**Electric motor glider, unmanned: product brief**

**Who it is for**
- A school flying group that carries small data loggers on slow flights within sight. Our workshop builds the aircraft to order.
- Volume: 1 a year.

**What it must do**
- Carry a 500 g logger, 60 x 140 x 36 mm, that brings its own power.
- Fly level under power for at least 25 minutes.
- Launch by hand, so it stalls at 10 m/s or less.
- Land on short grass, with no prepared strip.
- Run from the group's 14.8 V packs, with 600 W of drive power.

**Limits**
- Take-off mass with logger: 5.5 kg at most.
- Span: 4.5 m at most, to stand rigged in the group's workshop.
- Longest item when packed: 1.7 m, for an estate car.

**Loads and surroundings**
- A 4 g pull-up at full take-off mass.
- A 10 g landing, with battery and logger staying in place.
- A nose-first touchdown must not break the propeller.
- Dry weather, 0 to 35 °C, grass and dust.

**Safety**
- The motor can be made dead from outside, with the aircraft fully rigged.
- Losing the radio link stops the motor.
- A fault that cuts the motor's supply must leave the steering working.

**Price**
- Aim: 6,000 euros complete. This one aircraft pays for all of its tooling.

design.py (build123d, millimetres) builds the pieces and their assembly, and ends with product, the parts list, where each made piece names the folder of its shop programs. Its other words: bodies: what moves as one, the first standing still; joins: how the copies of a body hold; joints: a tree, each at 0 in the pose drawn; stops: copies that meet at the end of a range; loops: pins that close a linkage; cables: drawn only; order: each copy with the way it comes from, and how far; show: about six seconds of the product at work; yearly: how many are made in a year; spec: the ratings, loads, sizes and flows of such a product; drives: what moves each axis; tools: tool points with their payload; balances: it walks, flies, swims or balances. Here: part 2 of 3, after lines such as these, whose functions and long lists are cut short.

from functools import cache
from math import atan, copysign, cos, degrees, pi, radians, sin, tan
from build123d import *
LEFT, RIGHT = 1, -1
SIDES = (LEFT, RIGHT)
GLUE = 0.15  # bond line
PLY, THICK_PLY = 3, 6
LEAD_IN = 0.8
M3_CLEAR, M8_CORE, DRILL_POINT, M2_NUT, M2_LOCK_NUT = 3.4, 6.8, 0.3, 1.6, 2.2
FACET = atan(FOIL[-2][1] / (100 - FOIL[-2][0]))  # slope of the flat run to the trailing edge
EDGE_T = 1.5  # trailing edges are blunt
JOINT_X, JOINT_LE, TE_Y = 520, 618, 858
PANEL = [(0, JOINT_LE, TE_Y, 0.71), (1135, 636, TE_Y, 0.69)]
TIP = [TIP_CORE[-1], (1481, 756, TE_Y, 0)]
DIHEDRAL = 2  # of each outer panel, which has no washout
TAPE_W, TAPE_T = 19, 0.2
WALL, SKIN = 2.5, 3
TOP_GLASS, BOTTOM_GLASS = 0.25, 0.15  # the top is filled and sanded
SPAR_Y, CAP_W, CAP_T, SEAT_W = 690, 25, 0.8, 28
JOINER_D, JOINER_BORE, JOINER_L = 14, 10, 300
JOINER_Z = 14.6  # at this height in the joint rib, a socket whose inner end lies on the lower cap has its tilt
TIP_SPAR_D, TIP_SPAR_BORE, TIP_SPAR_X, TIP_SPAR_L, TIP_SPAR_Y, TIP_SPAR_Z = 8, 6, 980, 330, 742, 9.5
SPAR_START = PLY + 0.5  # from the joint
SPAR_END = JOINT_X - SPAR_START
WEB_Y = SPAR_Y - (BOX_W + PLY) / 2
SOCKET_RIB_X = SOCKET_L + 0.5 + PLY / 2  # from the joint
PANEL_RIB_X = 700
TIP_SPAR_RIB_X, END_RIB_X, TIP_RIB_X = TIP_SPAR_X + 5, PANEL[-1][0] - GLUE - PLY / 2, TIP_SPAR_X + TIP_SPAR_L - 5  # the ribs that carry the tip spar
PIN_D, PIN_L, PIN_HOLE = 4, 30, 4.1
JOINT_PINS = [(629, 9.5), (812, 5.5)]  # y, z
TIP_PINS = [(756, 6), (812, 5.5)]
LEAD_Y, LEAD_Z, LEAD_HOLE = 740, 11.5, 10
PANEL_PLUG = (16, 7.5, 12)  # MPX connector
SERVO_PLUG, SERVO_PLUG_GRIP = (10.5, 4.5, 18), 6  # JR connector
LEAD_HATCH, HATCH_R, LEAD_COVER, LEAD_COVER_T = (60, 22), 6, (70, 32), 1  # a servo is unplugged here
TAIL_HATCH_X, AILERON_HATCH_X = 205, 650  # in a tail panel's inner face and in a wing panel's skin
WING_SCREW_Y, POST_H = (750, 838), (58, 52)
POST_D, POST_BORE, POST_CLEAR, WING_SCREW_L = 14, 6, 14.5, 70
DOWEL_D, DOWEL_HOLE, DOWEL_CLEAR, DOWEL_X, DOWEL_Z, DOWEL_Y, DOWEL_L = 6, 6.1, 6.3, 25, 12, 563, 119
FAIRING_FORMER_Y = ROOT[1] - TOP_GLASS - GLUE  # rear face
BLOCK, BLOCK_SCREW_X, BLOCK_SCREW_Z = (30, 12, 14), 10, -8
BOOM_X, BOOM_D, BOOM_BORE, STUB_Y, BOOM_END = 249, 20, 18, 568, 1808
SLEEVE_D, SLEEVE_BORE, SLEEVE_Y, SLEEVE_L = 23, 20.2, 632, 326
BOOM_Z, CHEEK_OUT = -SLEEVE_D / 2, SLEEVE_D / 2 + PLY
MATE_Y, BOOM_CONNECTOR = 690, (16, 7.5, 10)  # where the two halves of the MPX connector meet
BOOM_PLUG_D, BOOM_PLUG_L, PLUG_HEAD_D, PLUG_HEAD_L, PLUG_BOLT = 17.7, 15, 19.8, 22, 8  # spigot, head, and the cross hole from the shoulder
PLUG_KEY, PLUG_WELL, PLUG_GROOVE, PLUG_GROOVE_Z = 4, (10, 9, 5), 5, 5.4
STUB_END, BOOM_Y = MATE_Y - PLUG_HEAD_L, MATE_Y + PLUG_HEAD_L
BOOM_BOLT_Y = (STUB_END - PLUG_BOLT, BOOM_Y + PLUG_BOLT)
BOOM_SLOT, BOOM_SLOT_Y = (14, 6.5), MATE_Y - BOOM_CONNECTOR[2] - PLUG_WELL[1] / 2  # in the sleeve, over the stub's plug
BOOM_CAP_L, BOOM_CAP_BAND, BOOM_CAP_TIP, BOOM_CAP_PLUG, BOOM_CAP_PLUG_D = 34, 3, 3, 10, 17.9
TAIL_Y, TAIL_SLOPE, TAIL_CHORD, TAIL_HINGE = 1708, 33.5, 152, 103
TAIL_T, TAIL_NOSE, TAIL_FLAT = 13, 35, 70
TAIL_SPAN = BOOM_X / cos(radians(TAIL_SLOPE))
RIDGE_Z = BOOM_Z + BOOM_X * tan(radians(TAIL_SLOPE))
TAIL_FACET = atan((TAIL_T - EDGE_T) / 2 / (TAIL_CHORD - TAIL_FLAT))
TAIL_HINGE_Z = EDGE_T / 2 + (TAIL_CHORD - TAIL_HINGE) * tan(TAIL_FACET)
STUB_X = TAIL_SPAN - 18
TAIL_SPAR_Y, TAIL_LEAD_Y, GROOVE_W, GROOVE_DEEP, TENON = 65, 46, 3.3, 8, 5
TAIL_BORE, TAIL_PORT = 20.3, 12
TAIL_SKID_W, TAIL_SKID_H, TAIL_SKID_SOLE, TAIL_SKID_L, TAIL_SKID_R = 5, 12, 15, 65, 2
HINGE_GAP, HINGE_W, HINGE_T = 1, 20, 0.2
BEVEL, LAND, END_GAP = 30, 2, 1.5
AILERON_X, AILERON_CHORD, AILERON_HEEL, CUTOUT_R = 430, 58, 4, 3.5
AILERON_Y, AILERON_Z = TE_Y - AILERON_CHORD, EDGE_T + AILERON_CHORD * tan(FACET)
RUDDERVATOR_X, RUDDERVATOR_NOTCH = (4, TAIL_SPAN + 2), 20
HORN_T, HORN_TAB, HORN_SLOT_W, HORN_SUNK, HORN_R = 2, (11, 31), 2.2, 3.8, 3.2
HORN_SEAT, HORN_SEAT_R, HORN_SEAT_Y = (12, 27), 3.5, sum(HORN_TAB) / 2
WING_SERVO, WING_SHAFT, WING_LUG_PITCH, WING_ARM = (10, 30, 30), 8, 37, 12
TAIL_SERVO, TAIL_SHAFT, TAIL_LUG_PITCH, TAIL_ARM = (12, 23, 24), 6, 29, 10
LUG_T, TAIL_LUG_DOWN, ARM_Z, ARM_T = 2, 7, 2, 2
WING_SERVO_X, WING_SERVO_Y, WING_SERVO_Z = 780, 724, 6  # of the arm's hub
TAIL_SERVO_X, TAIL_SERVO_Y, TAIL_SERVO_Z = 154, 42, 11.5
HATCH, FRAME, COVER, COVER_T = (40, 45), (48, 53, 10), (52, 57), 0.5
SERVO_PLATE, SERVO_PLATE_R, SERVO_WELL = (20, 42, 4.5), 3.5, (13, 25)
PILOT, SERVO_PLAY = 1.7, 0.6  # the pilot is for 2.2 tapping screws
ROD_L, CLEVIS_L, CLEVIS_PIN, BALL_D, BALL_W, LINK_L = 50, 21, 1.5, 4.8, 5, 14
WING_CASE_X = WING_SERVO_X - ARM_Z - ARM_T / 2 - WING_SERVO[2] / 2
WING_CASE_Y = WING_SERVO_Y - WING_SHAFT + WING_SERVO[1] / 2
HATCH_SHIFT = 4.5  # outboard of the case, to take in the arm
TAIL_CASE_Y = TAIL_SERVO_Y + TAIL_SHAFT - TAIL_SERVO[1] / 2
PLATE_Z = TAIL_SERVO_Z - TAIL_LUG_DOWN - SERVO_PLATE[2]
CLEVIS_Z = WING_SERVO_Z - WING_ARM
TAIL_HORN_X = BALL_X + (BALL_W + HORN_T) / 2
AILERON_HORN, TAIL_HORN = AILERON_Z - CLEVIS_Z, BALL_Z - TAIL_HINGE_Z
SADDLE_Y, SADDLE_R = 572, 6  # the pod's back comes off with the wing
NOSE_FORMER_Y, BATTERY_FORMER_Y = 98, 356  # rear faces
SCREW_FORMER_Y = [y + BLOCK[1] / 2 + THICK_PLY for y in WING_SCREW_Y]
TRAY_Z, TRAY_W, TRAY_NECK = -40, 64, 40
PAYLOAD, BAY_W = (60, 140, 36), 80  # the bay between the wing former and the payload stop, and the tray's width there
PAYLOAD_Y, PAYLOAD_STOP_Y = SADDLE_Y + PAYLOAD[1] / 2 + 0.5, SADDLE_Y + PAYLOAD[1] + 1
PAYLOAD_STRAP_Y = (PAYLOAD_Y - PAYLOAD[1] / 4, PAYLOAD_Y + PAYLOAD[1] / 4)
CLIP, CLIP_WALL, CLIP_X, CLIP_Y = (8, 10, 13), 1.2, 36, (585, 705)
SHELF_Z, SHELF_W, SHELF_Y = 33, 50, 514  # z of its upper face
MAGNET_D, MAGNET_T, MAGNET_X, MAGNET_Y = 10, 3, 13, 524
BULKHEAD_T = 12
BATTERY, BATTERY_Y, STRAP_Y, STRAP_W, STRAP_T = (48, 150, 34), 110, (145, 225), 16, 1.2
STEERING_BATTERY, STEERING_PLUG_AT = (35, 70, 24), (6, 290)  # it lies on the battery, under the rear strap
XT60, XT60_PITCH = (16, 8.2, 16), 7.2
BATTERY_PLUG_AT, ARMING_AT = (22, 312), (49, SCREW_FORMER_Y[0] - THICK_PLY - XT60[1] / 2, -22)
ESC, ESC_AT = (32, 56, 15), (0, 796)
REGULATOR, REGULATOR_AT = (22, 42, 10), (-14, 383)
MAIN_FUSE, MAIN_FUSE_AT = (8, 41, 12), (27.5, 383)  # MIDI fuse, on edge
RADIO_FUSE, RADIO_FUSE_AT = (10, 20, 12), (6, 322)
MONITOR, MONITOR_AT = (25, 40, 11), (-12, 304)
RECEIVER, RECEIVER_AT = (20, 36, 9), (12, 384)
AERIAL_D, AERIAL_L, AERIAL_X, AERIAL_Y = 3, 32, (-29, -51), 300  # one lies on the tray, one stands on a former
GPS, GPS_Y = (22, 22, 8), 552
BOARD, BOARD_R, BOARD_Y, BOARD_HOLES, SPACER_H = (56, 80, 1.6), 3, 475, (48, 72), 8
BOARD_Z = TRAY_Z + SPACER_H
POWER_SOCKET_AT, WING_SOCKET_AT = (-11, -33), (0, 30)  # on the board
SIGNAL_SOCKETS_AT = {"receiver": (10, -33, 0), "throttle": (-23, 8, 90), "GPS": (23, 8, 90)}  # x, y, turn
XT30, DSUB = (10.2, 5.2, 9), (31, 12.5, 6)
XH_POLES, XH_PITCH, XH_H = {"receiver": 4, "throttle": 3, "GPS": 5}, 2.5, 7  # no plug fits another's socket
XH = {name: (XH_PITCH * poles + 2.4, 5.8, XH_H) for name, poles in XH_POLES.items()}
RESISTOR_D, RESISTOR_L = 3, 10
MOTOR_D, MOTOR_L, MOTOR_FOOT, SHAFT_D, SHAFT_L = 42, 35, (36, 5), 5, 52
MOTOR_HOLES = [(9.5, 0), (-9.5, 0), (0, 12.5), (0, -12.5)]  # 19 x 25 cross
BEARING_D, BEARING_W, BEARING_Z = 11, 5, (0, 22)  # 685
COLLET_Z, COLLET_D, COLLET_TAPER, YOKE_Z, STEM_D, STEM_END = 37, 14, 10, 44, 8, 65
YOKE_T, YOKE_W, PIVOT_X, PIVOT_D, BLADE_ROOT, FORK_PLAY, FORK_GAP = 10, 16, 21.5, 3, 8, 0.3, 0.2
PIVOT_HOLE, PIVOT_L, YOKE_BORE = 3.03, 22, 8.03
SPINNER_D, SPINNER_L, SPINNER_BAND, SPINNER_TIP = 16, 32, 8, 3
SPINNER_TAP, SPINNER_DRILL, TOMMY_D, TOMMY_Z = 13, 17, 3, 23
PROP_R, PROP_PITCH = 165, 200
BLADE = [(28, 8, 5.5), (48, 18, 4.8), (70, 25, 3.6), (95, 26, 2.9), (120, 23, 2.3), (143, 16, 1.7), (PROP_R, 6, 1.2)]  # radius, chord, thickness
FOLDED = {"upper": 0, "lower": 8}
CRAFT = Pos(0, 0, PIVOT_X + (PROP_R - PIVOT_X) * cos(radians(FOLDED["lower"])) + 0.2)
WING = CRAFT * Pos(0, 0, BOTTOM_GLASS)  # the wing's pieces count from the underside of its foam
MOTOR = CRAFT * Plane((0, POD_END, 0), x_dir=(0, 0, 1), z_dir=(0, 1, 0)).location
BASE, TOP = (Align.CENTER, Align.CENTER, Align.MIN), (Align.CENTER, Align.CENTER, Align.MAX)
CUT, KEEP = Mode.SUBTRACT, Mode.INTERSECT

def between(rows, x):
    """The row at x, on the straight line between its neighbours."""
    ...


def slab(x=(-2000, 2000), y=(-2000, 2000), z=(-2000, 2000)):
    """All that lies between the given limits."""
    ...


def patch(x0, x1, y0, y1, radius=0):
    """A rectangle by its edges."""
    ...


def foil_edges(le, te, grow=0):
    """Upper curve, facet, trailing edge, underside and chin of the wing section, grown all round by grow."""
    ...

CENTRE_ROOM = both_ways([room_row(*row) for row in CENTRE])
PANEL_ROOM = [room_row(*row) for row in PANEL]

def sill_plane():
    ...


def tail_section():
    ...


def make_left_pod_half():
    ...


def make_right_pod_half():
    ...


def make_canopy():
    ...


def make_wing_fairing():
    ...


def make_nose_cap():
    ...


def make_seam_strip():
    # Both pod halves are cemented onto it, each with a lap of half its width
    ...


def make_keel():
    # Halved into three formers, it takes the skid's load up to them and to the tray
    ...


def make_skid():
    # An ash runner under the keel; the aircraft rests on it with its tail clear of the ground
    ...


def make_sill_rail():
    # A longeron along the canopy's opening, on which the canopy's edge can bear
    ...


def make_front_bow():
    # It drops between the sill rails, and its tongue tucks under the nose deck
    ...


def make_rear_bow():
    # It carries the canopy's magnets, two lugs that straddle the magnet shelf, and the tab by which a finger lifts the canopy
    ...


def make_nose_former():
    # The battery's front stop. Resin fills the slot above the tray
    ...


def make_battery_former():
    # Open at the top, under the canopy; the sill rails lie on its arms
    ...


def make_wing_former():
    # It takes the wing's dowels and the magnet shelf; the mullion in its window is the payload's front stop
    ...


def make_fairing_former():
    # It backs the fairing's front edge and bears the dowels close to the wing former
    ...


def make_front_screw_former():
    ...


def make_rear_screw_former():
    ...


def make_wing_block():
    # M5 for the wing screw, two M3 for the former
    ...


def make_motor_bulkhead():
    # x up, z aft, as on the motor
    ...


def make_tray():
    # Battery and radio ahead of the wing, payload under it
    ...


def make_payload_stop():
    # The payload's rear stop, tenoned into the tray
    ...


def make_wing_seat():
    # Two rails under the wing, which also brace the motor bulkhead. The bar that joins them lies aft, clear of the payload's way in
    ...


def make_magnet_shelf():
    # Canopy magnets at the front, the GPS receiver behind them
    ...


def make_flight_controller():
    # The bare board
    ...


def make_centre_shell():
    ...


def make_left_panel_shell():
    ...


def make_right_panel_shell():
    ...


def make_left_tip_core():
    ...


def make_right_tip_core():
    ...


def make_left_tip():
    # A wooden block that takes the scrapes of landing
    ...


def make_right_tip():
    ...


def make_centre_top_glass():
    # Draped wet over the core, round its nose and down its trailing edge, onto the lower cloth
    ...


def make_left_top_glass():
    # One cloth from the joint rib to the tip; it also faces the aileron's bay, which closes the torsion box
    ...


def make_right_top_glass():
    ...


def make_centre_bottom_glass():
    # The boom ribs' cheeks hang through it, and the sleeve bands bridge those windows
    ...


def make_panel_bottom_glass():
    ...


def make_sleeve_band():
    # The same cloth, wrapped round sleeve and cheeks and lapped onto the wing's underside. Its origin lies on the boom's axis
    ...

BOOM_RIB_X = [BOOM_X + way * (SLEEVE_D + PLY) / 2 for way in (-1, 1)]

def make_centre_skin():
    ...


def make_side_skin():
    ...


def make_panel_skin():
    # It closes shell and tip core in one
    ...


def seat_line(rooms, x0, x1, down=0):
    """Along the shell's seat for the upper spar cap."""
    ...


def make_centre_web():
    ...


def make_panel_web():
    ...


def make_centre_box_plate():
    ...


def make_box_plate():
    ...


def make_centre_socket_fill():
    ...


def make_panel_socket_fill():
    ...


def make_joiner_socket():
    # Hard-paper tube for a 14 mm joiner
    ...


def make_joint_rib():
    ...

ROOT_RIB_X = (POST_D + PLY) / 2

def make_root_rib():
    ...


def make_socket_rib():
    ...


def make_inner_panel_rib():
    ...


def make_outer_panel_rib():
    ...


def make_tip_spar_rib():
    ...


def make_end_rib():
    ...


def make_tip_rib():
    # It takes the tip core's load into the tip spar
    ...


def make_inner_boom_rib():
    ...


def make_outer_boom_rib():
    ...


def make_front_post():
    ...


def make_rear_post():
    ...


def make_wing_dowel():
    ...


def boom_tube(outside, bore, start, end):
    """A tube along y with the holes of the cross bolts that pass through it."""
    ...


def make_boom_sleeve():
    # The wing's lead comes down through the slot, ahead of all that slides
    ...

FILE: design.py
def make_boom_plug():
    # Its shoulder (y = 0) stops on the tube's end and its key enters the tube's notch, which lines up the cross hole.
    # It takes the bolt's squeeze off the tube, and its head holds half of the connector, whose lead runs in the groove
    wide, high, deep = BOOM_CONNECTOR
    with BuildPart() as part:
        with BuildSketch(Plane.XZ):
            Circle(PLUG_HEAD_D / 2)
        extrude(amount=PLUG_HEAD_L)
        with BuildSketch(Plane.XZ):
            Circle(BOOM_PLUG_D / 2)
        extrude(amount=-BOOM_PLUG_L)
        chamfer([part.edges().sort_by(Axis.Y)[k] for k in (0, -1)], LEAD_IN / 2)
        with BuildSketch(Plane.XZ):
            Circle(PLUG_HEAD_D / 2)
            add(patch(-PLUG_KEY / 2, PLUG_KEY / 2, -BOOM_D, 0), mode=KEEP)
        extrude(amount=-PLUG_KEY)
        with BuildSketch(Plane.XZ.offset(PLUG_HEAD_L)):
            RectangleRounded(wide + 2 * GLUE, high + 2 * GLUE, 2)
        extrude(amount=-deep, mode=CUT)
        with Locations((0, deep - PLUG_HEAD_L + PLUG_WELL[1] / 2, -PLUG_WELL[2] / 2)):
            Box(*PLUG_WELL[:2], BOOM_D, align=BASE, mode=CUT)
        with Locations((0, 0, PLUG_GROOVE_Z)):
            Box(PLUG_GROOVE, 4 * PLUG_HEAD_L, BOOM_D, align=BASE, mode=CUT)
        with Locations((0, PLUG_BOLT, 0)):
            Cylinder(M3_CLEAR / 2, BOOM_D, rotation=(0, 90, 0), mode=CUT)
    return part.part


def bullet(diameter, band, length, tip):
    """Half section of an ogive with a round tip, standing on z = 0."""
    lean = radians(30)
    shoulder = (tip * cos(lean), length - tip + tip * sin(lean))
    with BuildSketch() as sketch:
        with BuildLine():
            Polyline((0, length), (0, 0), (diameter / 2, 0), (diameter / 2, band))
            TangentArc((diameter / 2, band), shoulder, tangent=(0, 1))
            RadiusArc(shoulder, (0, length), -tip)
        make_face()
    return sketch.sketch


def make_boom_cap():
    with BuildPart() as part:
        revolve(Plane.XZ * bullet(BOOM_D, BOOM_CAP_BAND, BOOM_CAP_L, BOOM_CAP_TIP), Axis.Z)
        Cylinder(BOOM_CAP_PLUG_D / 2, BOOM_CAP_PLUG, align=TOP)
        chamfer(part.edges().sort_by(Axis.Z)[0], 0.5)
    return part.part


# ---------------------------------------------------------------- tail

def ridge_plane():
    return Plane((0, 0, 0), z_dir=(cos(radians(TAIL_SLOPE)), 0, sin(radians(TAIL_SLOPE))))


def tail_grooves():
    """Plan of the grooves for the spar and the servo lead, which is laid in from the inner face"""
    with BuildSketch() as sketch:
        add(patch(-20, STUB_X + TENON + GLUE, TAIL_SPAR_Y - GROOVE_W / 2, TAIL_SPAR_Y + GROOVE_W / 2))
        add(patch(TAIL_SERVO_X, STUB_X, TAIL_LEAD_Y - GROOVE_W / 2, TAIL_LEAD_Y + GROOVE_W / 2))
    return sketch.sketch


def tail_hatch():
    """The servo's plug lies here, under a cover"""
    with BuildSketch() as sketch:
        with Locations((TAIL_HATCH_X, TAIL_LEAD_Y)):
            RectangleRounded(*LEAD_HATCH, HATCH_R)
    return sketch.sketch


def make_left_tail_panel():
    with BuildPart() as part:
        extrude(Plane.YZ.offset(-TAIL_T) * tail_section(), STUB_X + TAIL_T, dir=(1, 0, 0))
        split(bisect_by=ridge_plane(), keep=Keep.TOP)
        extrude(Plane.XY.offset(-TAIL_T / 2) * (tail_grooves() + tail_hatch()), GROOVE_DEEP, dir=(0, 0, 1), mode=CUT)
        with BuildSketch(Plane.XY.offset(PLATE_Z)):
            with Locations((TAIL_SERVO_X, TAIL_CASE_Y)):
                RectangleRounded(SERVO_PLATE[0] + 2 * GLUE, SERVO_PLATE[1] + 2 * GLUE, SERVO_PLATE_R)
        extrude(amount=TAIL_T, mode=CUT)
        with BuildSketch():
            with Locations((TAIL_SERVO_X, TAIL_CASE_Y)):
                RectangleRounded(*SERVO_WELL, 2)
        extrude(amount=TAIL_T, both=True, mode=CUT)
    return part.part


def make_right_tail_panel():
    return mirror(make_left_tail_panel(), Plane.YZ)


def make_tail_spar():
    # One inverted V for both panels, its origin on the ridge
    inner, outer = -TAIL_T / 2, GROOVE_DEEP - TAIL_T / 2
    with BuildPart() as part:
        with BuildSketch():
            add(patch(-20, STUB_X + TENON, inner, outer).rotate(Axis.Z, -TAIL_SLOPE))
            add(patch(0, 400, -400, 20), mode=KEEP)
            mirror(about=Plane.YZ)
        extrude(amount=PLY / 2, both=True)
    return part.part


def tail_skid(end):
    """It points straight down from a socket, and keeps the ruddervator off the ground at full travel"""
    down, sole = Vector(sin(radians(TAIL_SLOPE)), 0, -cos(radians(TAIL_SLOPE))), SLEEVE_D / 2 + TAIL_SKID_H
    with BuildPart() as part:
        with BuildSketch(Plane((TAIL_SPAN, 0, 0), x_dir=(0, 1, 0), z_dir=Vector(0, 1, 0).cross(down))):
            Polygon((end - TAIL_SKID_L, 0), (end, 0), (end, sole), (end - TAIL_SKID_SOLE, sole), (end - TAIL_SKID_L, BOOM_BORE / 2), align=None)
        extrude(amount=TAIL_SKID_W / 2, both=True)
        fillet([edge for edge in part.edges() if edge.length > TAIL_SKID_W + 1 and (edge.center() - Vector(TAIL_SPAN, 0, 0)).dot(down) > SLEEVE_D / 2 + 2], TAIL_SKID_R)
    return part.part


def make_left_tail_socket():
    length, lip = TAIL_HINGE - HINGE_GAP / 2, 1
    with BuildPart() as part:
        extrude(Plane.YZ.offset(STUB_X) * tail_section(), TAIL_SPAN - STUB_X, dir=(1, 0, 0))
        with BuildSketch(Plane.XZ.offset(lip)):
            with Locations((TAIL_SPAN, 0)):
                Circle(SLEEVE_D / 2)
        extrude(amount=-length - lip)
        add(tail_skid(length))
        with BuildSketch(Plane.XZ.offset(lip)):
            with Locations((TAIL_SPAN, 0)):
                Circle(TAIL_BORE / 2)
        extrude(amount=TAIL_Y - lip - BOOM_END, mode=CUT)
        chamfer(part.edges().group_by(Axis.Y)[0].sort_by(SortBy.RADIUS)[0], LEAD_IN / 2)
        extrude(Plane.XY.offset(-TAIL_T) * tail_grooves(), GROOVE_DEEP + TAIL_T / 2, dir=(0, 0, 1), mode=CUT)
        # The lead's port into the bore is open to the inner face, and wide enough for its connector
        with BuildSketch(Plane.XY.offset(-TAIL_T / 2)):
            add(patch(STUB_X, TAIL_SPAN, TAIL_LEAD_Y - TAIL_PORT / 2, TAIL_LEAD_Y + TAIL_PORT / 2))
        extrude(amount=GROOVE_DEEP, mode=CUT)
    return part.part


def make_right_tail_socket():
    return mirror(make_left_tail_socket(), Plane.YZ)


# ---------------------------------------------------------------- control surfaces

# A flap hangs under z = 0 behind its hinge, the x axis: its two ends, chord, wedge angle, the notch in its inner end, and its horn's x.
# The aileron starts where the round corner of its bay runs out
AILERON = ((AILERON_X + CUTOUT_R, PANEL[-1][0] - END_GAP), AILERON_CHORD / cos(FACET), FACET, 0, WING_SERVO_X)
RUDDERVATOR = (RUDDERVATOR_X, (TAIL_CHORD - TAIL_HINGE) / cos(TAIL_FACET), 2 * TAIL_FACET, RUDDERVATOR_NOTCH, TAIL_HORN_X)


def flap_depth(flap, y):
    _, chord, wedge, _, _ = flap
    return EDGE_T + (chord - y) * tan(wedge)


def flap_plan(flap):
    (x0, x1), chord, _, notch, _ = flap
    return [(x0, HINGE_GAP / 2), (x1, HINGE_GAP / 2), (x1, chord), (x0 + notch, chord)]


def seat_pocket(flap):
    with BuildSketch() as sketch:
        with Locations((flap[-1], HORN_SEAT_Y)):
            RectangleRounded(*[size + 2 * GLUE for size in HORN_SEAT], HORN_SEAT_R)
    return sketch.sketch


def flap_part(flap, seat_floor):
    (x0, x1), chord, wedge, _, _ = flap
    nose, lean = HINGE_GAP / 2, tan(radians(BEVEL))
    heel = nose + (flap_depth(flap, nose) - LAND) * lean / (1 + lean * tan(wedge))
    with BuildPart() as part:
        with BuildSketch(Plane.YZ.offset(x0)):
            Polygon((nose, 0), (nose, -LAND), (heel, -flap_depth(flap, heel)), (chord, -EDGE_T), (chord, 0), align=None)
        extrude(amount=x1 - x0)
        with BuildSketch():
            Polygon(*flap_plan(flap), align=None)
        extrude(amount=-20, mode=KEEP)
        with BuildSketch(Plane.XY.offset(-seat_floor)):
            add(seat_pocket(flap))
        extrude(amount=-20, mode=CUT)
    return part.part


def make_left_aileron():
    return flap_part(AILERON, HORN_SUNK)


def make_right_aileron():
    return mirror(make_left_aileron(), Plane.YZ)


def make_aileron_top_glass():
    with BuildPart() as part:
        extrude(patch(*AILERON[0], HINGE_GAP / 2, AILERON[1]), TOP_GLASS / 2, both=True)
    return part.part


def make_aileron_bottom_glass():
    # From the bevel to the trailing edge, slit for the horn
    with BuildPart() as part:
        with BuildSketch():
            add(patch(*AILERON[0], AILERON_Y + AILERON_HEEL, TE_Y - EDGE_T / 3))
            add(patch(WING_SERVO_X - HORN_T, WING_SERVO_X + HORN_T, AILERON_Y - 5, AILERON_Y + HORN_TAB[1], 1), mode=CUT)
        extrude(amount=BOTTOM_GLASS / 2, both=True)
    return part.part


def make_left_ruddervator():
    return flap_part(RUDDERVATOR, 0)


def make_right_ruddervator():
    return mirror(make_left_ruddervator(), Plane.YZ)


def horn(eye, hole, foot, neck):
    """A horn in its flap's section: the tab runs from foot to neck, the eye lies square to the hinge."""
    with BuildPart() as part:
        with BuildSketch():
            with BuildLine():
                Line((HORN_TAB[0], neck), (HORN_TAB[1], neck))
                CenterArc(eye, HORN_R, 0, 360)
            make_hull()
            add(patch(*HORN_TAB, *sorted((foot, neck))))
            with Locations(eye):
                Circle(hole / 2, mode=CUT)
        extrude(amount=HORN_T / 2, both=True)
    return part.part


def make_aileron_horn():
    return horn((AILERON_HORN * sin(FACET), -AILERON_HORN * cos(FACET)), CLEVIS_PIN + 0.05, -HORN_SUNK, -flap_depth(AILERON, HORN_TAB[0]) - 0.5)


def make_tail_horn():
    return horn((-TAIL_HORN * sin(TAIL_FACET), TAIL_HORN * cos(TAIL_FACET)), 2.1, -PLY, 1)


def make_horn_seat():
    # Let into a flap, it spreads the horn's load over the foam
    with BuildPart() as part:
        with BuildSketch():
            RectangleRounded(*HORN_SEAT, HORN_SEAT_R)
            Rectangle(HORN_SLOT_W, HORN_TAB[1] - HORN_TAB[0] + 2 * GLUE, mode=CUT)
        extrude(amount=-PLY)
    return part.part


def hinge_strip(x0, x1):
    with BuildPart() as part:
        extrude(patch(x0, x1, -HINGE_W / 2, HINGE_W / 2), HINGE_T)
    return part.part


def make_aileron_hinge():
    return hinge_strip(*AILERON[0])


def make_ruddervator_hinge():
    return hinge_strip(RUDDERVATOR_X[0] + 5, STUB_X)


def make_servo_frame():
    # Its origin lies on the skin, under the middle of the servo's case
    with BuildPart() as part:
        with BuildSketch():
            with Locations((HATCH_SHIFT, 0)):
                RectangleRounded(*FRAME[:2], 3)
        extrude(amount=FRAME[2])
        with BuildSketch():
            with Locations((HATCH_SHIFT, 0)):
                RectangleRounded(*HATCH, 2)
        extrude(amount=WING_SERVO_Z + LUG_T / 2 - SKIN, mode=CUT)
        with Locations((HATCH_SHIFT, 0)):
            Box(HATCH[0], WING_SERVO[1] + SERVO_PLAY, FRAME[2], align=BASE, mode=CUT)
        with Locations((HATCH_SHIFT - FRAME[0] / 2, 0)):
            Box(10, 26, 7, align=BASE, mode=CUT)  # way for the lead
        with GridLocations(0, WING_LUG_PITCH, 1, 2):
            Hole(PILOT / 2)
    return part.part


def make_servo_cover():
    with BuildPart() as part:
        with BuildSketch():
            with Locations((WING_CASE_X + HATCH_SHIFT, WING_CASE_Y)):
                RectangleRounded(*COVER, 4)
            with Locations((WING_SERVO_X, WING_SERVO_Y)):
                SlotOverall(24, 5, rotation=90, mode=CUT)
        extrude(amount=COVER_T / 2, both=True)
    return part.part


def make_lead_cover():
    # The servo lead's socket is stuck to it and comes out with it
    with BuildPart() as part:
        with BuildSketch():
            RectangleRounded(*LEAD_COVER, 8)
        extrude(amount=LEAD_COVER_T / 2, both=True)
    return part.part


def make_servo_plate():
    with BuildPart() as part:
        with BuildSketch():
            RectangleRounded(*SERVO_PLATE[:2], SERVO_PLATE_R)
            Rectangle(TAIL_SERVO[0] + SERVO_PLAY, TAIL_SERVO[1] + SERVO_PLAY, mode=CUT)
            with GridLocations(0, TAIL_LUG_PITCH, 1, 2):
                Circle(PILOT / 2, mode=CUT)
        extrude(amount=SERVO_PLATE[2])
    return part.part


# ---------------------------------------------------------------- propeller hub

FORK_X = PIVOT_X - YOKE_T / 2 - FORK_GAP  # the floor that stops a blade, open and folded


def make_yoke():
    with BuildPart() as part:
        with BuildSketch(Plane.XZ):
            SlotCenterToCenter(2 * PIVOT_X, YOKE_T)
            with GridLocations(2 * PIVOT_X, 0, 2, 1):
                Circle(PIVOT_HOLE / 2, mode=CUT)
        extrude(amount=YOKE_W / 2, both=True)
        with GridLocations(2 * (FORK_X + YOKE_T), 0, 2, 1):
            Box(2 * YOKE_T, BLADE_ROOT + FORK_PLAY, YOKE_T, mode=CUT)
        Hole(YOKE_BORE / 2)
    return part.part


def make_spinner_nut():
    # M8 left-hand, tightened with a tommy bar
    with BuildPart() as part:
        revolve(Plane.XZ * bullet(SPINNER_D, SPINNER_BAND, SPINNER_L, SPINNER_TIP), Axis.Z)
        Cylinder(STEM_D / 2, SPINNER_TAP, align=BASE, mode=CUT)
        Cylinder(M8_CORE / 2, SPINNER_DRILL, align=BASE, mode=CUT)
        with Locations((0, 0, SPINNER_DRILL)):
            Cone(M8_CORE / 2, 0, DRILL_POINT * M8_CORE, align=BASE, mode=CUT)
        with Locations((0, 0, TOMMY_Z)):
            Cylinder(TOMMY_D / 2, SPINNER_D, rotation=(90, 0, 0), mode=CUT)
    return part.part


# ---------------------------------------------------------------- bought pieces

def rod(diameter, length, bore=0):
    with BuildPart() as part:
        Cylinder(diameter / 2, length, align=BASE)
        if bore:
            Hole(bore / 2)
    return part.part


def dowel_pin(diameter, length, bore=0):
    with BuildPart() as part:
        Cylinder(diameter / 2, length, align=BASE)
        chamfer(part.edges().filter_by(GeomType.CIRCLE), min(diameter / 10, LEAD_IN))
        if bore:
            Hole(bore / 2)
    return part.part


def screw(diameter, length, head, height, key):
    with BuildPart() as part:
        Cylinder(diameter / 2, length, align=TOP)
        Cylinder(head / 2, height, align=BASE)
        with BuildSketch(Plane.XY.offset(height)):
            RegularPolygon(key / 2, 6, major_radius=False)
        extrude(amount=-height / 2, mode=CUT)
    return part.part


def hexagon(diameter, flats, height):
    with BuildPart() as part:
        with BuildSketch():
            RegularPolygon(flats / 2, 6, major_radius=False)
            Circle(diameter / 2, mode=CUT)
        extrude(amount=height)
    return part.part


def module(size, radius=2):
    with BuildPart() as part:
        Box(*size, align=BASE)
        fillet(part.edges().filter_by(Axis.Y), radius)
    return part.part


def socket(size, depth):
    """A keyed socket whose mouth lies at z = 0."""
    with BuildPart() as part:
        with BuildSketch():
            RectangleRounded(*size[:2], min(size[1] / 4, 2))
        extrude(amount=-size[2])
        extrude(plug_nose(size), -depth, mode=CUT)
    return part.part


def plug_nose(size, play=0):
    with BuildSketch() as sketch:
        Rectangle(size[0] - 2 - play, size[1] - 2 - play)
        chamfer(sketch.vertices().group_by(Axis.X)[-1], 1)
    return sketch.sketch


def plug(size, depth, grip):
    with BuildPart() as part:
        with BuildSketch():
            RectangleRounded(*size[:2], min(size[1] / 4, 2))
        extrude(amount=grip)
        extrude(plug_nose(size, -0.04), 0.3 - depth)
    return part.part


def make_lead_plug():
    with BuildPart() as part:
        extrude(Plane.XY.offset(SERVO_PLUG_GRIP) * plug_nose(SERVO_PLUG, -0.04), -SERVO_PLUG_GRIP - 8)
    return part.part


def make_cable_clip():
    # Its latch opens to take the leads; it is drawn shut
    with BuildPart() as part:
        with BuildSketch(Plane.XZ):
            add(patch(-CLIP[0] / 2, CLIP[0] / 2, 0, CLIP[2], 1))
            add(patch(CLIP_WALL - CLIP[0] / 2, CLIP[0] / 2 - CLIP_WALL, CLIP_WALL, CLIP[2] - CLIP_WALL, 2), mode=CUT)
        extrude(amount=CLIP[1] / 2, both=True)
    return part.part


def make_wing_screw():
    with BuildPart() as part:
        Cylinder(5 / 2, WING_SCREW_L, align=TOP)
        Cone(5.5, 4, 5, align=BASE)
        with BuildSketch(Plane.XZ):
            with Locations((0, 4.5)):
                SlotOverall(21, 7)
        extrude(amount=1.5, both=True)
    return part.part


def make_upper_centre_cap():
    # The strip is laid over the web's shallow knees
    with BuildPart() as part:
        with BuildSketch(Plane.XZ):
            Polygon(*seat_line(CENTRE_ROOM, -SPAR_END, SPAR_END, CAP_T), *seat_line(CENTRE_ROOM, -SPAR_END, SPAR_END)[::-1], align=None)
        extrude(amount=CAP_W / 2, both=True)
    return part.part


def cap_strip(length):
    with BuildPart() as part:
        Box(length, CAP_W, CAP_T)
    return part.part


def make_joint_tape():
    def band(grow):
        wire = Plane.YZ * Wire(foil_edges(JOINT_LE, TE_Y, TOP_GLASS + grow))
        return Solid.make_loft([Rot(0, -way * DIHEDRAL / 2, 0) * Pos(way * TAPE_W / 2, 0, 0) * wire for way in (-1, 0, 1)], ruled=True)
    with BuildPart() as part:
        add(band(0.08 + TAPE_T))
        add(band(0.08), mode=CUT)
    return part.part


def key_notch(y):
    """For a boom plug's key, in the tube's end at y."""
    return slab((-PLUG_KEY / 2 - GLUE, PLUG_KEY / 2 + GLUE), (y - PLUG_KEY - 0.5, y + PLUG_KEY + 0.5), (-BOOM_D, 0))


def make_boom_stub():
    with BuildPart() as part:
        add(boom_tube(BOOM_D, BOOM_BORE, STUB_Y, STUB_END))
        add(key_notch(STUB_END - STUB_Y), mode=CUT)
    return part.part


def make_left_boom():
    # The lead's slot runs out at the rear end, so the tail socket slides on with the lead in place
    inward, start = (-cos(radians(TAIL_SLOPE)), 0, sin(radians(TAIL_SLOPE))), TAIL_Y + TAIL_LEAD_Y - TAIL_PORT
    with BuildPart() as part:
        add(boom_tube(BOOM_D, BOOM_BORE, BOOM_Y, BOOM_END))
        add(key_notch(0), mode=CUT)
        with BuildSketch(Plane((0, BOOM_END - BOOM_Y, 0), x_dir=(0, 1, 0), z_dir=inward)):
            SlotOverall(2 * (BOOM_END - start), BOOM_SLOT[1])
        extrude(amount=BOOM_D, mode=CUT)
    return part.part


def make_right_boom():
    return mirror(make_left_boom(), Plane.YZ)


def make_wing_servo():
    # It lies flat; the shaft is the z axis
    across, along, deep = WING_SERVO
    with BuildPart() as part:
        with Locations((0, along / 2 - WING_SHAFT, -deep / 2)):
            Box(across, along, deep)
        with BuildSketch(Plane.YZ):
            with Locations((along / 2 - WING_SHAFT, -deep / 2)):
                SlotCenterToCenter(WING_LUG_PITCH, 6)
                with GridLocations(WING_LUG_PITCH, 0, 2, 1):
                    Circle(1.2, mode=CUT)
        extrude(amount=LUG_T / 2, both=True)
        Cylinder(2.03, 5, align=TOP, mode=CUT)
    return part.part


def make_tail_servo():
    across, along, deep = TAIL_SERVO
    with BuildPart() as part:
        with BuildSketch():
            with Locations((0, TAIL_SHAFT - along / 2)):
                RectangleRounded(across, along, 1.5)
        extrude(amount=-deep)
        with BuildSketch(Plane.XY.offset(-TAIL_LUG_DOWN)):
            with Locations((0, TAIL_SHAFT - along / 2)):
                RectangleRounded(across, TAIL_LUG_PITCH + 5, 1.5)
                with GridLocations(0, TAIL_LUG_PITCH, 1, 2):
                    Circle(1.2, mode=CUT)
        extrude(amount=LUG_T)
        Cylinder(2.03, 5, align=TOP, mode=CUT)
    return part.part


def servo_arm(length, hole):
    with BuildPart() as part:
        Cylinder(2, 5, align=TOP)
        Cylinder(3, ARM_Z + ARM_T, align=BASE)
        with BuildSketch(Plane.XY.offset(ARM_Z)):
            with Locations((length / 2, 0)):
                SlotCenterToCenter(length, 4.5)
            with Locations((length, 0)):
                Circle(hole / 2, mode=CUT)
        extrude(amount=ARM_T)
    return part.part


def make_pushrod():
    with BuildPart() as part:
        Cylinder(2 / 2, ROD_L, align=TOP)
    return part.part


def make_clevis():
    # The pin is the z axis, the rod comes along x
    with BuildPart() as part:
        with BuildSketch():
            with Locations((CLEVIS_L / 4, 0)):
                SlotCenterToCenter(CLEVIS_L / 2, 4)
            Circle((CLEVIS_PIN - 0.02) / 2, mode=CUT)
        extrude(amount=3, both=True)
        Box(16, 5, ARM_T + 0.4, mode=CUT)
        with BuildSketch(Plane.YZ.offset(CLEVIS_L)):
            Circle(2)
        extrude(amount=-CLEVIS_L / 2)
        with BuildSketch(Plane.YZ.offset(CLEVIS_L)):
            Circle(1)
        extrude(amount=-CLEVIS_L / 2, mode=CUT)
    return part.part


def make_ball_link():
    with BuildPart() as part:
        Cylinder(4, 2.6)
        with BuildSketch(Plane.YZ.offset(LINK_L)):
            Circle(2)
        extrude(amount=3.5 - LINK_L)
        with BuildSketch(Plane.YZ.offset(LINK_L)):
            Circle(1)
        extrude(amount=4.5 - LINK_L, mode=CUT)
        Sphere(BALL_D / 2 + 0.03, mode=CUT)
    return part.part


def make_link_ball():
    with BuildPart() as part:
        Sphere(BALL_D / 2)
        Cylinder(1.5, BALL_W)
        Hole(2.1 / 2)
    return part.part

def make_stator():
    tube = BEARING_Z[1] + BEARING_W
    with BuildPart() as part:
        Cylinder(MOTOR_FOOT[0] / 2, MOTOR_FOOT[1], align=BASE)
        with Locations(*MOTOR_HOLES):
            Hole(3 / 2)
        Cylinder(7.5, tube, align=BASE)
        with BuildSketch(Plane.XY.offset(8)):
            Circle(17)
            with PolarLocations(14, 12):
                Rectangle(8, 1.6, mode=CUT)
        extrude(amount=18)
        Hole(BEARING_D / 2 - 1)
        with Locations(*[(0, 0, z) for z in BEARING_Z]):
            Cylinder((BEARING_D - 0.01) / 2, BEARING_W, align=BASE, mode=CUT)
    return part.part


def make_rotor():
    tube, skirt = BEARING_Z[1] + BEARING_W, MOTOR_FOOT[1] + 1
    with BuildPart() as part:
        with BuildSketch(Plane.XZ):
            Polygon((0, -3), (SHAFT_D / 2, -3), (SHAFT_D / 2, -0.75), (2, -0.75), (2, 0), (SHAFT_D / 2, 0), (SHAFT_D / 2, tube), (3.4, tube), (3.4, tube + 3),
                    (17.4, tube + 3), (17.4, skirt), (MOTOR_D / 2, skirt), (MOTOR_D / 2, MOTOR_L - 4), (MOTOR_D / 2 - 4, MOTOR_L), (SHAFT_D / 2, MOTOR_L),
                    (SHAFT_D / 2, SHAFT_L), (0, SHAFT_L), align=None)
        revolve(axis=Axis.Z)
        with BuildSketch(Plane.XY.offset(MOTOR_L)):
            with PolarLocations(12, 6):
                Circle(3.5)
        extrude(amount=tube + 2 - MOTOR_L, mode=CUT)
    return part.part


def make_circlip():
    with BuildPart() as part:
        with BuildSketch():
            Circle(4.5)
            Circle(2, mode=CUT)
            add(patch(0, 5, -1.7, 1.7), mode=CUT)
        extrude(amount=0.7)
    return part.part


def make_collet():
    with BuildPart() as part:
        Cone(COLLET_TAPER / 2, STEM_D / 2, YOKE_Z - COLLET_Z - 1, align=BASE)
        Cylinder(STEM_D / 2, STEM_END - COLLET_Z, align=BASE)
        Cylinder(SHAFT_D / 2 - 0.02, SHAFT_L - COLLET_Z, align=BASE, mode=CUT)
        with PolarLocations(0, 2, angular_range=180):
            Box(COLLET_D, 0.6, SHAFT_L - COLLET_Z - 3, align=BASE, mode=CUT)
    return part.part


def make_collet_cone():
    # The spinner nut draws the collet into it
    with BuildPart() as part:
        Cylinder(COLLET_D / 2, YOKE_Z - COLLET_Z, align=BASE)
        Cone(COLLET_TAPER / 2, STEM_D / 2, YOKE_Z - COLLET_Z - 1, align=BASE, mode=CUT)
        Hole(STEM_D / 2 + 0.05)
    return part.part


def blade_section(radius, chord, thickness):
    """A cambered section at the pitch angle of its radius."""
    faces = [Edge.make_ellipse(chord / 2, share * thickness, start_angle=start, end_angle=start + 180) for share, start in ((0.4, 0), (0.6, 180))]
    return Plane.YZ.offset(radius - PIVOT_X) * Wire(faces).rotate(Axis.Z, degrees(atan(PROP_PITCH / (2 * pi * radius))))


def make_blade():
    # The pivot is the y axis; the root's square corner and its flat back are the two stops
    half = YOKE_T / 2
    with BuildPart() as part:
        with BuildSketch(Plane.XZ) as root:
            add(patch(-half, half + 4, -half, half))
            fillet(root.vertices().group_by(Axis.X)[0].sort_by(Axis.Y)[-1], half - 0.1)
            Circle(PIVOT_D / 2 + 0.03, mode=CUT)
        extrude(amount=BLADE_ROOT / 2, both=True)
        add(Solid.make_loft([blade_section(*row) for row in BLADE]))
    return part.part


def make_long_strap():
    # Round the battery and the steering battery on top of it
    half, top = BATTERY[0] / 2, BATTERY[2]
    small, peak = STEERING_BATTERY[0] / 2, top + STEERING_BATTERY[2]
    with BuildPart() as part:
        with BuildSketch(Plane.XZ):
            for t, mode in ((STRAP_T, Mode.ADD), (0, CUT)):
                Polygon((-half - t, -PLY - t), (half + t, -PLY - t), (half + t, top), (small + t, peak + t), (-small - t, peak + t), (-half - t, top), align=None, mode=mode)
        extrude(amount=STRAP_W / 2, both=True)
    return part.part


def strap(load):
    half, top = load[0] / 2, load[2]
    with BuildPart() as part:
        with BuildSketch(Plane.XZ):
            add(patch(-half - STRAP_T, half + STRAP_T, -PLY - STRAP_T, top + STRAP_T, STRAP_T))
            add(patch(-half, half, -PLY, top), mode=CUT)
        extrude(amount=STRAP_W / 2, both=True)
    return part.part


# ---------------------------------------------------------------- places. Copy 1 of a pair is the left one.

ACROSS, UPRIGHT, AFT, OVER = Plane.YZ.location, Plane.XZ.location, Rot(-90, 0, 0), Rot(180, 0, 0)


def craft(side):
    return CRAFT


def centre(side):
    return WING


def sill(side):
    return CRAFT * sill_plane().location


def joint(side):
    return WING * Pos(side * JOINT_X, 0, 0) * Rot(0, -side * DIHEDRAL / 2, 0)


def panel(side):
    return joint(side) * Rot(0, -side * DIHEDRAL / 2, 0)


def aileron(side):
    return panel(side) * Pos(0, AILERON_Y, AILERON_Z) * Rot(-degrees(FACET), 0, 0)


def tail(side):
    return CRAFT * Pos(0, TAIL_Y, RIDGE_Z) * Rot(0, side * TAIL_SLOPE, 0)


def ruddervator(side):
    return tail(side) * Pos(0, TAIL_HINGE, TAIL_HINGE_Z) * Rot(-degrees(TAIL_FACET), 0, 0)


def outboard(side):
    return Rot(0, side * 90, 0)


def inboard(side):
    return outboard(-side)


def flipped(side):
    return Rot(0, 90 - side * 90, 0)


def swung(side):
    return Rot(0, 0, 90 - side * 90)


def pair(frame, x=0, y=0, z=0, turn=Location()):
    """A left and a right place; x counts outboard."""
    return [frame(side) * Pos(side * x, y, z) * (turn(side) if callable(turn) else turn) for side in SIDES]


def copies(piece, *places):
    return [place * piece for some in places for place in some]


def blade_place(name):
    return MOTOR * Rot(0, 0, 0 if name == "upper" else 180) * Pos(PIVOT_X, 0, YOKE_Z + YOKE_T / 2)


PANEL_CAP_L = PANEL[-1][0] - GLUE - SPAR_START
PANEL_CAP_X = SPAR_START + PANEL_CAP_L / 2
SEAT_DROP = degrees(atan((PANEL_ROOM[0][1] - PANEL_ROOM[1][1]) / PANEL[-1][0]))
BOARD_TOP = CRAFT * Pos(0, BOARD_Y, BOARD_Z + BOARD[2])
BOARD_POSTS = [CRAFT * Pos(side * BOARD_HOLES[0] / 2, BOARD_Y + way * BOARD_HOLES[1] / 2, TRAY_Z) for side in SIDES for way in (-1, 1)]
BATTERY_PLUG = CRAFT * Pos(*BATTERY_PLUG_AT, TRAY_Z + XT60[1] / 2) * Rot(90, 0, 0)
STEERING_PLUG = CRAFT * Pos(*STEERING_PLUG_AT, TRAY_Z + XT30[0] / 2) * Rot(90, 0, 0) * Rot(0, 0, 90)  # on edge
ARMING_PLUG = CRAFT * Pos(ARMING_AT) * Rot(0, 90, 0)
AERIALS = [CRAFT * Pos(AERIAL_X[0], AERIAL_Y, TRAY_Z + AERIAL_D / 2) * AFT, CRAFT * Pos(AERIAL_X[1], BATTERY_FORMER_Y + AERIAL_D / 2, TRAY_Z)]
POWER_PLUG = BOARD_TOP * Pos(*POWER_SOCKET_AT, XT30[2])
WING_PLUG = BOARD_TOP * Pos(*WING_SOCKET_AT, DSUB[2])
SIGNAL_PLUGS = {name: BOARD_TOP * Pos(x, y, XH_H) * Rot(0, 0, turn) for name, (x, y, turn) in SIGNAL_SOCKETS_AT.items()}
RESISTOR_AT = (-RESISTOR_L / 2, ESC_AT[1] - ESC[1] / 2 + 4, TRAY_Z + ESC[2] + RESISTOR_D / 2)
PANEL_PLUGS = pair(joint, 0, LEAD_Y, LEAD_Z, lambda side: outboard(side) * Rot(0, 0, 90))
BOOM_PLUGS = pair(craft, BOOM_X, MATE_Y, BOOM_Z, AFT)
# A hatch: its frame, x, y, the z of the face that its cover lies on, and 1 if its servo lies outboard of it
LEAD_HATCHES = [(tail, TAIL_HATCH_X, TAIL_LEAD_Y, -TAIL_T / 2, -1), (panel, AILERON_HATCH_X, LEAD_Y, -BOTTOM_GLASS, 1)]
LEAD_PLUGS = [place for frame, x, y, z, to in LEAD_HATCHES for place in pair(frame, x + to * SERVO_PLUG_GRIP, y, z + SERVO_PLUG[1] / 2, lambda side: outboard(to * side) * Rot(0, 0, 90))]
PIVOTS = [blade_place(name) * AFT for name in FOLDED]
MOTOR_SEATS = [MOTOR * Pos(x, y, -BULKHEAD_T) * OVER for x, y in MOTOR_HOLES]
BLOCK_SEATS = [CRAFT * Pos(side * BLOCK_SCREW_X, y, BLOCK_SCREW_Z) * AFT for y in SCREW_FORMER_Y for side in SIDES]
BOLT_HEADS = [place for y in BOOM_BOLT_Y for place in pair(craft, BOOM_X + CHEEK_OUT, y, BOOM_Z, outboard)]
BOLT_NUTS = [place for y in BOOM_BOLT_Y for place in pair(craft, BOOM_X - CHEEK_OUT, y, BOOM_Z, inboard)]
WASHER = Pos(0, 0, 0.5)

if __name__ == "__main__":
    assembly = Compound(children=[
        CRAFT * make_left_pod_half(),  # Left pod half-1
        CRAFT * make_right_pod_half(),  # Right pod half-1
        CRAFT * make_nose_cap(),  # Nose cap-1
        CRAFT * make_seam_strip(),  # Seam strip-1
        CRAFT * ACROSS * make_keel(),  # Keel-1
        CRAFT * ACROSS * make_skid(),  # Skid-1
        *copies(make_sill_rail(), pair(sill, z=-PLY / 2, turn=flipped)),  # Sill rail
        CRAFT * make_canopy(),  # Canopy-1
        CRAFT * make_front_bow(),  # Front bow-1
        CRAFT * make_rear_bow(),  # Rear bow-1
        *copies(rod(MAGNET_D, MAGNET_T), *[pair(craft, MAGNET_X, MAGNET_Y, z) for z in (SHELF_Z - MAGNET_T, SHELF_Z)]),  # Magnet
        CRAFT * Pos(0, 0, SHELF_Z - THICK_PLY) * make_magnet_shelf(),  # Magnet shelf-1
        CRAFT * Pos(0, 0, TRAY_Z - PLY) * make_tray(),  # Tray-1
        CRAFT * Pos(0, PAYLOAD_STOP_Y + PLY, TRAY_Z) * UPRIGHT * make_payload_stop(),  # Payload stop-1
        CRAFT * Pos(0, 0, -PLY) * make_wing_seat(),  # Wing seat-1
        CRAFT * Pos(0, NOSE_FORMER_Y, 0) * UPRIGHT * make_nose_former(),  # Nose former-1
        CRAFT * Pos(0, BATTERY_FORMER_Y, 0) * UPRIGHT * make_battery_former(),  # Battery former-1
        CRAFT * Pos(0, SADDLE_Y, 0) * UPRIGHT * make_wing_former(),  # Wing former-1
        CRAFT * Pos(0, SCREW_FORMER_Y[0], 0) * UPRIGHT * make_front_screw_former(),  # Front screw former-1
        CRAFT * Pos(0, SCREW_FORMER_Y[1], 0) * UPRIGHT * make_rear_screw_former(),  # Rear screw former-1
        *copies(make_wing_block(), [CRAFT * Pos(0, y, 0) for y in WING_SCREW_Y]),  # Wing block
        MOTOR * make_motor_bulkhead(),  # Motor bulkhead-1
        *copies(screw(3, 16, 5.5, 3, 2.5), [seat * WASHER for seat in MOTOR_SEATS + BLOCK_SEATS]),  # Screw M3
        *copies(rod(7, 0.5, 3.2), MOTOR_SEATS, BLOCK_SEATS, BOLT_HEADS, BOLT_NUTS),  # Washer

        MOTOR * make_stator(),  # Motor stator-1
        MOTOR * make_rotor(),  # Motor rotor-1
        *copies(rod(BEARING_D, BEARING_W, 7), [MOTOR * Pos(0, 0, z) for z in BEARING_Z]),  # Bearing outer ring
        *copies(rod(6.9, BEARING_W, SHAFT_D), [MOTOR * Pos(0, 0, z) for z in BEARING_Z]),  # Bearing inner ring
        MOTOR * Pos(0, 0, -0.72) * make_circlip(),  # Circlip-1
        MOTOR * Pos(0, 0, COLLET_Z) * make_collet(),  # Collet-1
        MOTOR * Pos(0, 0, COLLET_Z) * make_collet_cone(),  # Collet cone-1
        MOTOR * Pos(0, 0, YOKE_Z + YOKE_T / 2) * make_yoke(),  # Yoke-1
        MOTOR * Pos(0, 0, YOKE_Z + YOKE_T) * make_spinner_nut(),  # Spinner nut-1
        *copies(make_blade(), [blade_place(name) * Rot(0, -angle, 0) for name, angle in FOLDED.items()]),  # Blade
        *copies(screw(PIVOT_D, PIVOT_L, 5.5, 3, 2.5), [pivot * Pos(0, 0, YOKE_W / 2) for pivot in PIVOTS]),  # Blade pin

        CRAFT * Pos(0, BATTERY_Y + BATTERY[1] / 2, TRAY_Z) * module(BATTERY),  # Battery-1
        CRAFT * Pos(0, STRAP_Y[0], TRAY_Z) * strap(BATTERY),  # Battery strap-1
        CRAFT * Pos(0, STRAP_Y[1], TRAY_Z) * make_long_strap(),  # Long strap-1
        CRAFT * Pos(0, STRAP_Y[1], TRAY_Z + BATTERY[2]) * module(STEERING_BATTERY),  # Steering battery-1
        *copies(strap(PAYLOAD), [CRAFT * Pos(0, y, TRAY_Z) for y in PAYLOAD_STRAP_Y]),  # Payload strap
        *copies(socket(XT60, 8), [BATTERY_PLUG, ARMING_PLUG]),  # XT60 socket
        BATTERY_PLUG * plug(XT60, 8, 9),  # Battery plug-1
        STEERING_PLUG * socket(XT30, 6),  # Steering socket-1
        STEERING_PLUG * plug(XT30, 6, 9),  # Steering plug-1
        ARMING_PLUG * plug(XT60, 8, 12),  # Arming plug-1
        CRAFT * Pos(*ESC_AT, TRAY_Z) * module(ESC),  # Speed controller-1
        CRAFT * Pos(RESISTOR_AT) * outboard(LEFT) * rod(RESISTOR_D, RESISTOR_L),  # Sense resistor-1
        CRAFT * Pos(*MAIN_FUSE_AT, TRAY_Z) * module(MAIN_FUSE, 1),  # Main fuse-1
        CRAFT * Pos(*RADIO_FUSE_AT, TRAY_Z) * module(RADIO_FUSE, 1),  # Radio fuse-1
        CRAFT * Pos(*MONITOR_AT, TRAY_Z) * module(MONITOR, 1),  # Cell monitor-1
        *copies(make_cable_clip(), *[pair(craft, CLIP_X, y, TRAY_Z) for y in CLIP_Y]),  # Cable clip
        CRAFT * Pos(*REGULATOR_AT, TRAY_Z) * module(REGULATOR),  # Regulator-1
        CRAFT * Pos(*RECEIVER_AT, TRAY_Z) * module(RECEIVER, 1),  # Receiver-1
        *copies(rod(AERIAL_D, AERIAL_L), AERIALS),  # Aerial
        CRAFT * Pos(0, GPS_Y, SHELF_Z) * module(GPS, 1),  # GPS receiver-1
        CRAFT * Pos(0, BOARD_Y, BOARD_Z) * make_flight_controller(),  # Flight controller-1
        *copies(hexagon(3, 5.5, SPACER_H), BOARD_POSTS),  # Spacer
        *copies(screw(3, 6, 5.5, 3, 2.5), [post * Pos(0, 0, -PLY) * OVER for post in BOARD_POSTS], [post * Pos(0, 0, SPACER_H + BOARD[2]) for post in BOARD_POSTS]),  # Board screw
        POWER_PLUG * socket(XT30, 6),  # Power socket-1
        POWER_PLUG * plug(XT30, 6, 6),  # Power plug-1
        WING_PLUG * socket(DSUB, 5),  # Wing socket-1
        WING_PLUG * plug(DSUB, 5, 8),  # Wing plug-1
        SIGNAL_PLUGS["receiver"] * socket(XH["receiver"], 5),  # Signal socket-1
        SIGNAL_PLUGS["receiver"] * plug(XH["receiver"], 5, 3),  # Signal plug-1
        SIGNAL_PLUGS["throttle"] * socket(XH["throttle"], 5),  # Throttle socket-1
        SIGNAL_PLUGS["throttle"] * plug(XH["throttle"], 5, 3),  # Throttle plug-1
        SIGNAL_PLUGS["GPS"] * socket(XH["GPS"], 5),  # GPS socket-1
        SIGNAL_PLUGS["GPS"] * plug(XH["GPS"], 5, 3),  # GPS plug-1

        WING * make_centre_shell(),  # Centre shell-1
        WING * make_centre_top_glass(),  # Centre top glass-1
        WING * Pos(0, 0, -BOTTOM_GLASS / 2) * make_centre_bottom_glass(),  # Centre bottom glass-1
        WING * Pos(0, 0, SKIN / 2) * make_centre_skin(),  # Centre skin-1
        *copies(make_side_skin(), pair(centre, z=SKIN / 2, turn=flipped)),  # Side skin
        WING * Pos(0, WEB_Y, 0) * UPRIGHT * make_centre_web(),  # Centre web-1
        WING * Pos(0, SPAR_Y, 0) * make_upper_centre_cap(),  # Upper centre cap-1
        WING * Pos(0, SPAR_Y, SKIN + CAP_T / 2) * cap_strip(2 * SPAR_END),  # Lower centre cap-1
        *copies(make_centre_box_plate(), pair(centre, 0, 2 * SPAR_Y - WEB_Y, turn=lambda side: swung(side) * UPRIGHT)),  # Centre box plate
        *copies(make_box_plate(), pair(panel, 0, 2 * SPAR_Y - WEB_Y, turn=lambda side: swung(side) * UPRIGHT)),  # Box plate
        *copies(make_centre_socket_fill(), pair(centre, 0, SPAR_Y, turn=swung)),  # Centre socket fill
        *copies(make_panel_socket_fill(), pair(panel, 0, SPAR_Y, turn=swung)),  # Panel socket fill
        *copies(make_joiner_socket(), pair(joint, 0, SPAR_Y, JOINER_Z, inboard), pair(joint, 0, SPAR_Y, JOINER_Z, outboard)),  # Joiner socket
        *copies(dowel_pin(JOINER_D, JOINER_L, JOINER_BORE), pair(joint, -JOINER_L / 2, SPAR_Y, JOINER_Z, outboard)),  # Joiner
        *copies(make_joint_rib(), pair(joint, -PLY / 2, turn=ACROSS), pair(joint, PLY / 2, turn=ACROSS)),  # Joint rib
        *copies(make_root_rib(), pair(centre, ROOT_RIB_X, turn=ACROSS)),  # Root rib
        *copies(make_socket_rib(), pair(centre, JOINT_X - SOCKET_RIB_X, turn=ACROSS)),  # Socket rib
        *copies(make_inner_boom_rib(), pair(centre, BOOM_RIB_X[0], turn=ACROSS)),  # Inner boom rib
        *copies(make_outer_boom_rib(), pair(centre, BOOM_RIB_X[1], turn=ACROSS)),  # Outer boom rib
        CRAFT * make_wing_fairing(),  # Wing fairing-1
        CRAFT * Pos(0, FAIRING_FORMER_Y, 0) * UPRIGHT * make_fairing_former(),  # Fairing former-1
        CRAFT * Pos(0, WING_SCREW_Y[0], 0) * make_front_post(),  # Front post-1
        CRAFT * Pos(0, WING_SCREW_Y[1], 0) * make_rear_post(),  # Rear post-1
        *copies(make_wing_screw(), [CRAFT * Pos(0, y, z) for y, z in zip(WING_SCREW_Y, POST_H)]),  # Wing screw
        *copies(make_wing_dowel(), pair(centre, DOWEL_X, DOWEL_Y, DOWEL_Z, AFT)),  # Wing dowel
        *copies(socket(PANEL_PLUG, 6), PANEL_PLUGS),  # Panel socket
        *copies(plug(PANEL_PLUG, 6, 8), PANEL_PLUGS),  # Panel plug
        *copies(make_lead_cover(), *[pair(frame, x, y, z - LEAD_COVER_T / 2) for frame, x, y, z, _ in LEAD_HATCHES]),  # Lead cover
        *copies(socket(SERVO_PLUG, 8.3), LEAD_PLUGS),  # Lead socket
        *copies(make_lead_plug(), LEAD_PLUGS),  # Lead plug
        *copies(make_joint_tape(), pair(joint)),  # Joint tape

        panel(LEFT) * make_left_panel_shell(),  # Left panel shell-1
        panel(RIGHT) * make_right_panel_shell(),  # Right panel shell-1
        panel(LEFT) * make_left_top_glass(),  # Left top glass-1
        panel(RIGHT) * make_right_top_glass(),  # Right top glass-1
        *copies(make_panel_bottom_glass(), pair(panel, z=-BOTTOM_GLASS / 2, turn=flipped)),  # Panel bottom glass
        *copies(make_panel_skin(), pair(panel, z=SKIN / 2, turn=flipped)),  # Panel skin
        *copies(make_panel_web(), pair(panel, 0, WEB_Y, turn=lambda side: swung(side) * UPRIGHT)),  # Panel web
        *copies(cap_strip(PANEL_CAP_L), pair(panel, PANEL_CAP_X, SPAR_Y, SKIN + CAP_T / 2), pair(panel, PANEL_CAP_X, SPAR_Y, between(PANEL_ROOM, PANEL_CAP_X)[1] - CAP_T / 2, lambda side: Rot(0, side * SEAT_DROP, 0))),  # Panel cap
        *copies(make_inner_panel_rib(), pair(panel, SOCKET_RIB_X, turn=ACROSS)),  # Inner panel rib
        *copies(make_outer_panel_rib(), pair(panel, PANEL_RIB_X, turn=ACROSS)),  # Outer panel rib
        *copies(make_tip_spar_rib(), pair(panel, TIP_SPAR_RIB_X, turn=ACROSS)),  # Tip spar rib
        *copies(make_end_rib(), pair(panel, END_RIB_X, turn=ACROSS)),  # End rib
        *copies(make_tip_rib(), pair(panel, TIP_RIB_X, turn=ACROSS)),  # Tip rib
        *copies(dowel_pin(TIP_SPAR_D, TIP_SPAR_L, TIP_SPAR_BORE), pair(panel, TIP_SPAR_X, TIP_SPAR_Y, TIP_SPAR_Z, outboard)),  # Tip spar
        panel(LEFT) * make_left_tip_core(),  # Left tip core-1
        panel(RIGHT) * make_right_tip_core(),  # Right tip core-1
        panel(LEFT) * make_left_tip(),  # Left tip-1
        panel(RIGHT) * make_right_tip(),  # Right tip-1
        *copies(dowel_pin(PIN_D, PIN_L), *[pair(frame, x - PIN_L / 2, y, z, outboard) for frame, x, pins in ((joint, 0, JOINT_PINS), (panel, TIP[0][0], TIP_PINS)) for y, z in pins]),  # Pin
        aileron(LEFT) * make_left_aileron(),  # Left aileron-1
        aileron(RIGHT) * make_right_aileron(),  # Right aileron-1
        *copies(make_aileron_top_glass(), pair(aileron, z=TOP_GLASS / 2, turn=flipped)),  # Aileron top glass
        *copies(make_aileron_bottom_glass(), pair(panel, z=-BOTTOM_GLASS / 2, turn=flipped)),  # Aileron bottom glass
        *copies(make_aileron_hinge(), pair(aileron, z=TOP_GLASS, turn=swung)),  # Aileron hinge
        *copies(make_aileron_horn(), pair(aileron, WING_SERVO_X, turn=ACROSS)),  # Aileron horn
        *copies(make_servo_frame(), pair(panel, WING_CASE_X, WING_CASE_Y, SKIN, swung)),  # Servo frame
        *copies(make_servo_cover(), pair(panel, z=-BOTTOM_GLASS - COVER_T / 2, turn=flipped)),  # Servo cover
        *copies(make_wing_servo(), pair(panel, WING_SERVO_X - ARM_Z - ARM_T / 2, WING_SERVO_Y, WING_SERVO_Z, outboard)),  # Wing servo
        *copies(servo_arm(WING_ARM, CLEVIS_PIN + 0.05), pair(panel, WING_SERVO_X - ARM_Z - ARM_T / 2, WING_SERVO_Y, WING_SERVO_Z, lambda side: outboard(side) * swung(side))),  # Wing servo arm
        *copies(make_clevis(), pair(panel, WING_SERVO_X, WING_SERVO_Y, CLEVIS_Z, ACROSS), pair(panel, WING_SERVO_X, AILERON_Y, CLEVIS_Z, ACROSS * Rot(0, 0, 180))),  # Clevis
        *copies(dowel_pin(CLEVIS_PIN, 6), *[pair(panel, WING_SERVO_X - 3, y, CLEVIS_Z, outboard) for y in (WING_SERVO_Y, AILERON_Y)]),  # Clevis pin

        *copies(make_boom_sleeve(), pair(craft, BOOM_X, SLEEVE_Y, BOOM_Z)),  # Boom sleeve
        *copies(make_sleeve_band(), pair(craft, BOOM_X, 0, BOOM_Z)),  # Sleeve band
        *copies(make_boom_stub(), pair(craft, BOOM_X, STUB_Y, BOOM_Z)),  # Boom stub
        CRAFT * Pos(LEFT * BOOM_X, BOOM_Y, BOOM_Z) * make_left_boom(),  # Left boom-1
        CRAFT * Pos(RIGHT * BOOM_X, BOOM_Y, BOOM_Z) * make_right_boom(),  # Right boom-1
        *copies(make_boom_plug(), pair(craft, BOOM_X, STUB_END, BOOM_Z, Rot(0, 0, 180)), pair(craft, BOOM_X, BOOM_Y, BOOM_Z)),  # Boom plug
        *copies(socket(BOOM_CONNECTOR, 6), BOOM_PLUGS),  # Boom lead socket
        *copies(plug(BOOM_CONNECTOR, 6, BOOM_CONNECTOR[2]), BOOM_PLUGS),  # Boom lead plug
        *copies(make_boom_cap(), pair(craft, BOOM_X, STUB_Y, BOOM_Z, Rot(90, 0, 0))),  # Boom cap
        *copies(screw(3, 35, 5.5, 3, 2.5), [seat * WASHER for seat in BOLT_HEADS]),  # Boom bolt
        *copies(hexagon(3, 5.5, 4), [seat * WASHER for seat in BOLT_NUTS], [pivot * OVER * Pos(0, 0, YOKE_W / 2) for pivot in PIVOTS]),  # Lock nut

        tail(LEFT) * make_left_tail_panel(),  # Left tail panel-1
        tail(RIGHT) * make_right_tail_panel(),  # Right tail panel-1
        CRAFT * Pos(0, TAIL_Y + TAIL_SPAR_Y, RIDGE_Z) * UPRIGHT * make_tail_spar(),  # Tail spar-1
        tail(LEFT) * make_left_tail_socket(),  # Left tail socket-1
        tail(RIGHT) * make_right_tail_socket(),  # Right tail socket-1
        ruddervator(LEFT) * make_left_ruddervator(),  # Left ruddervator-1
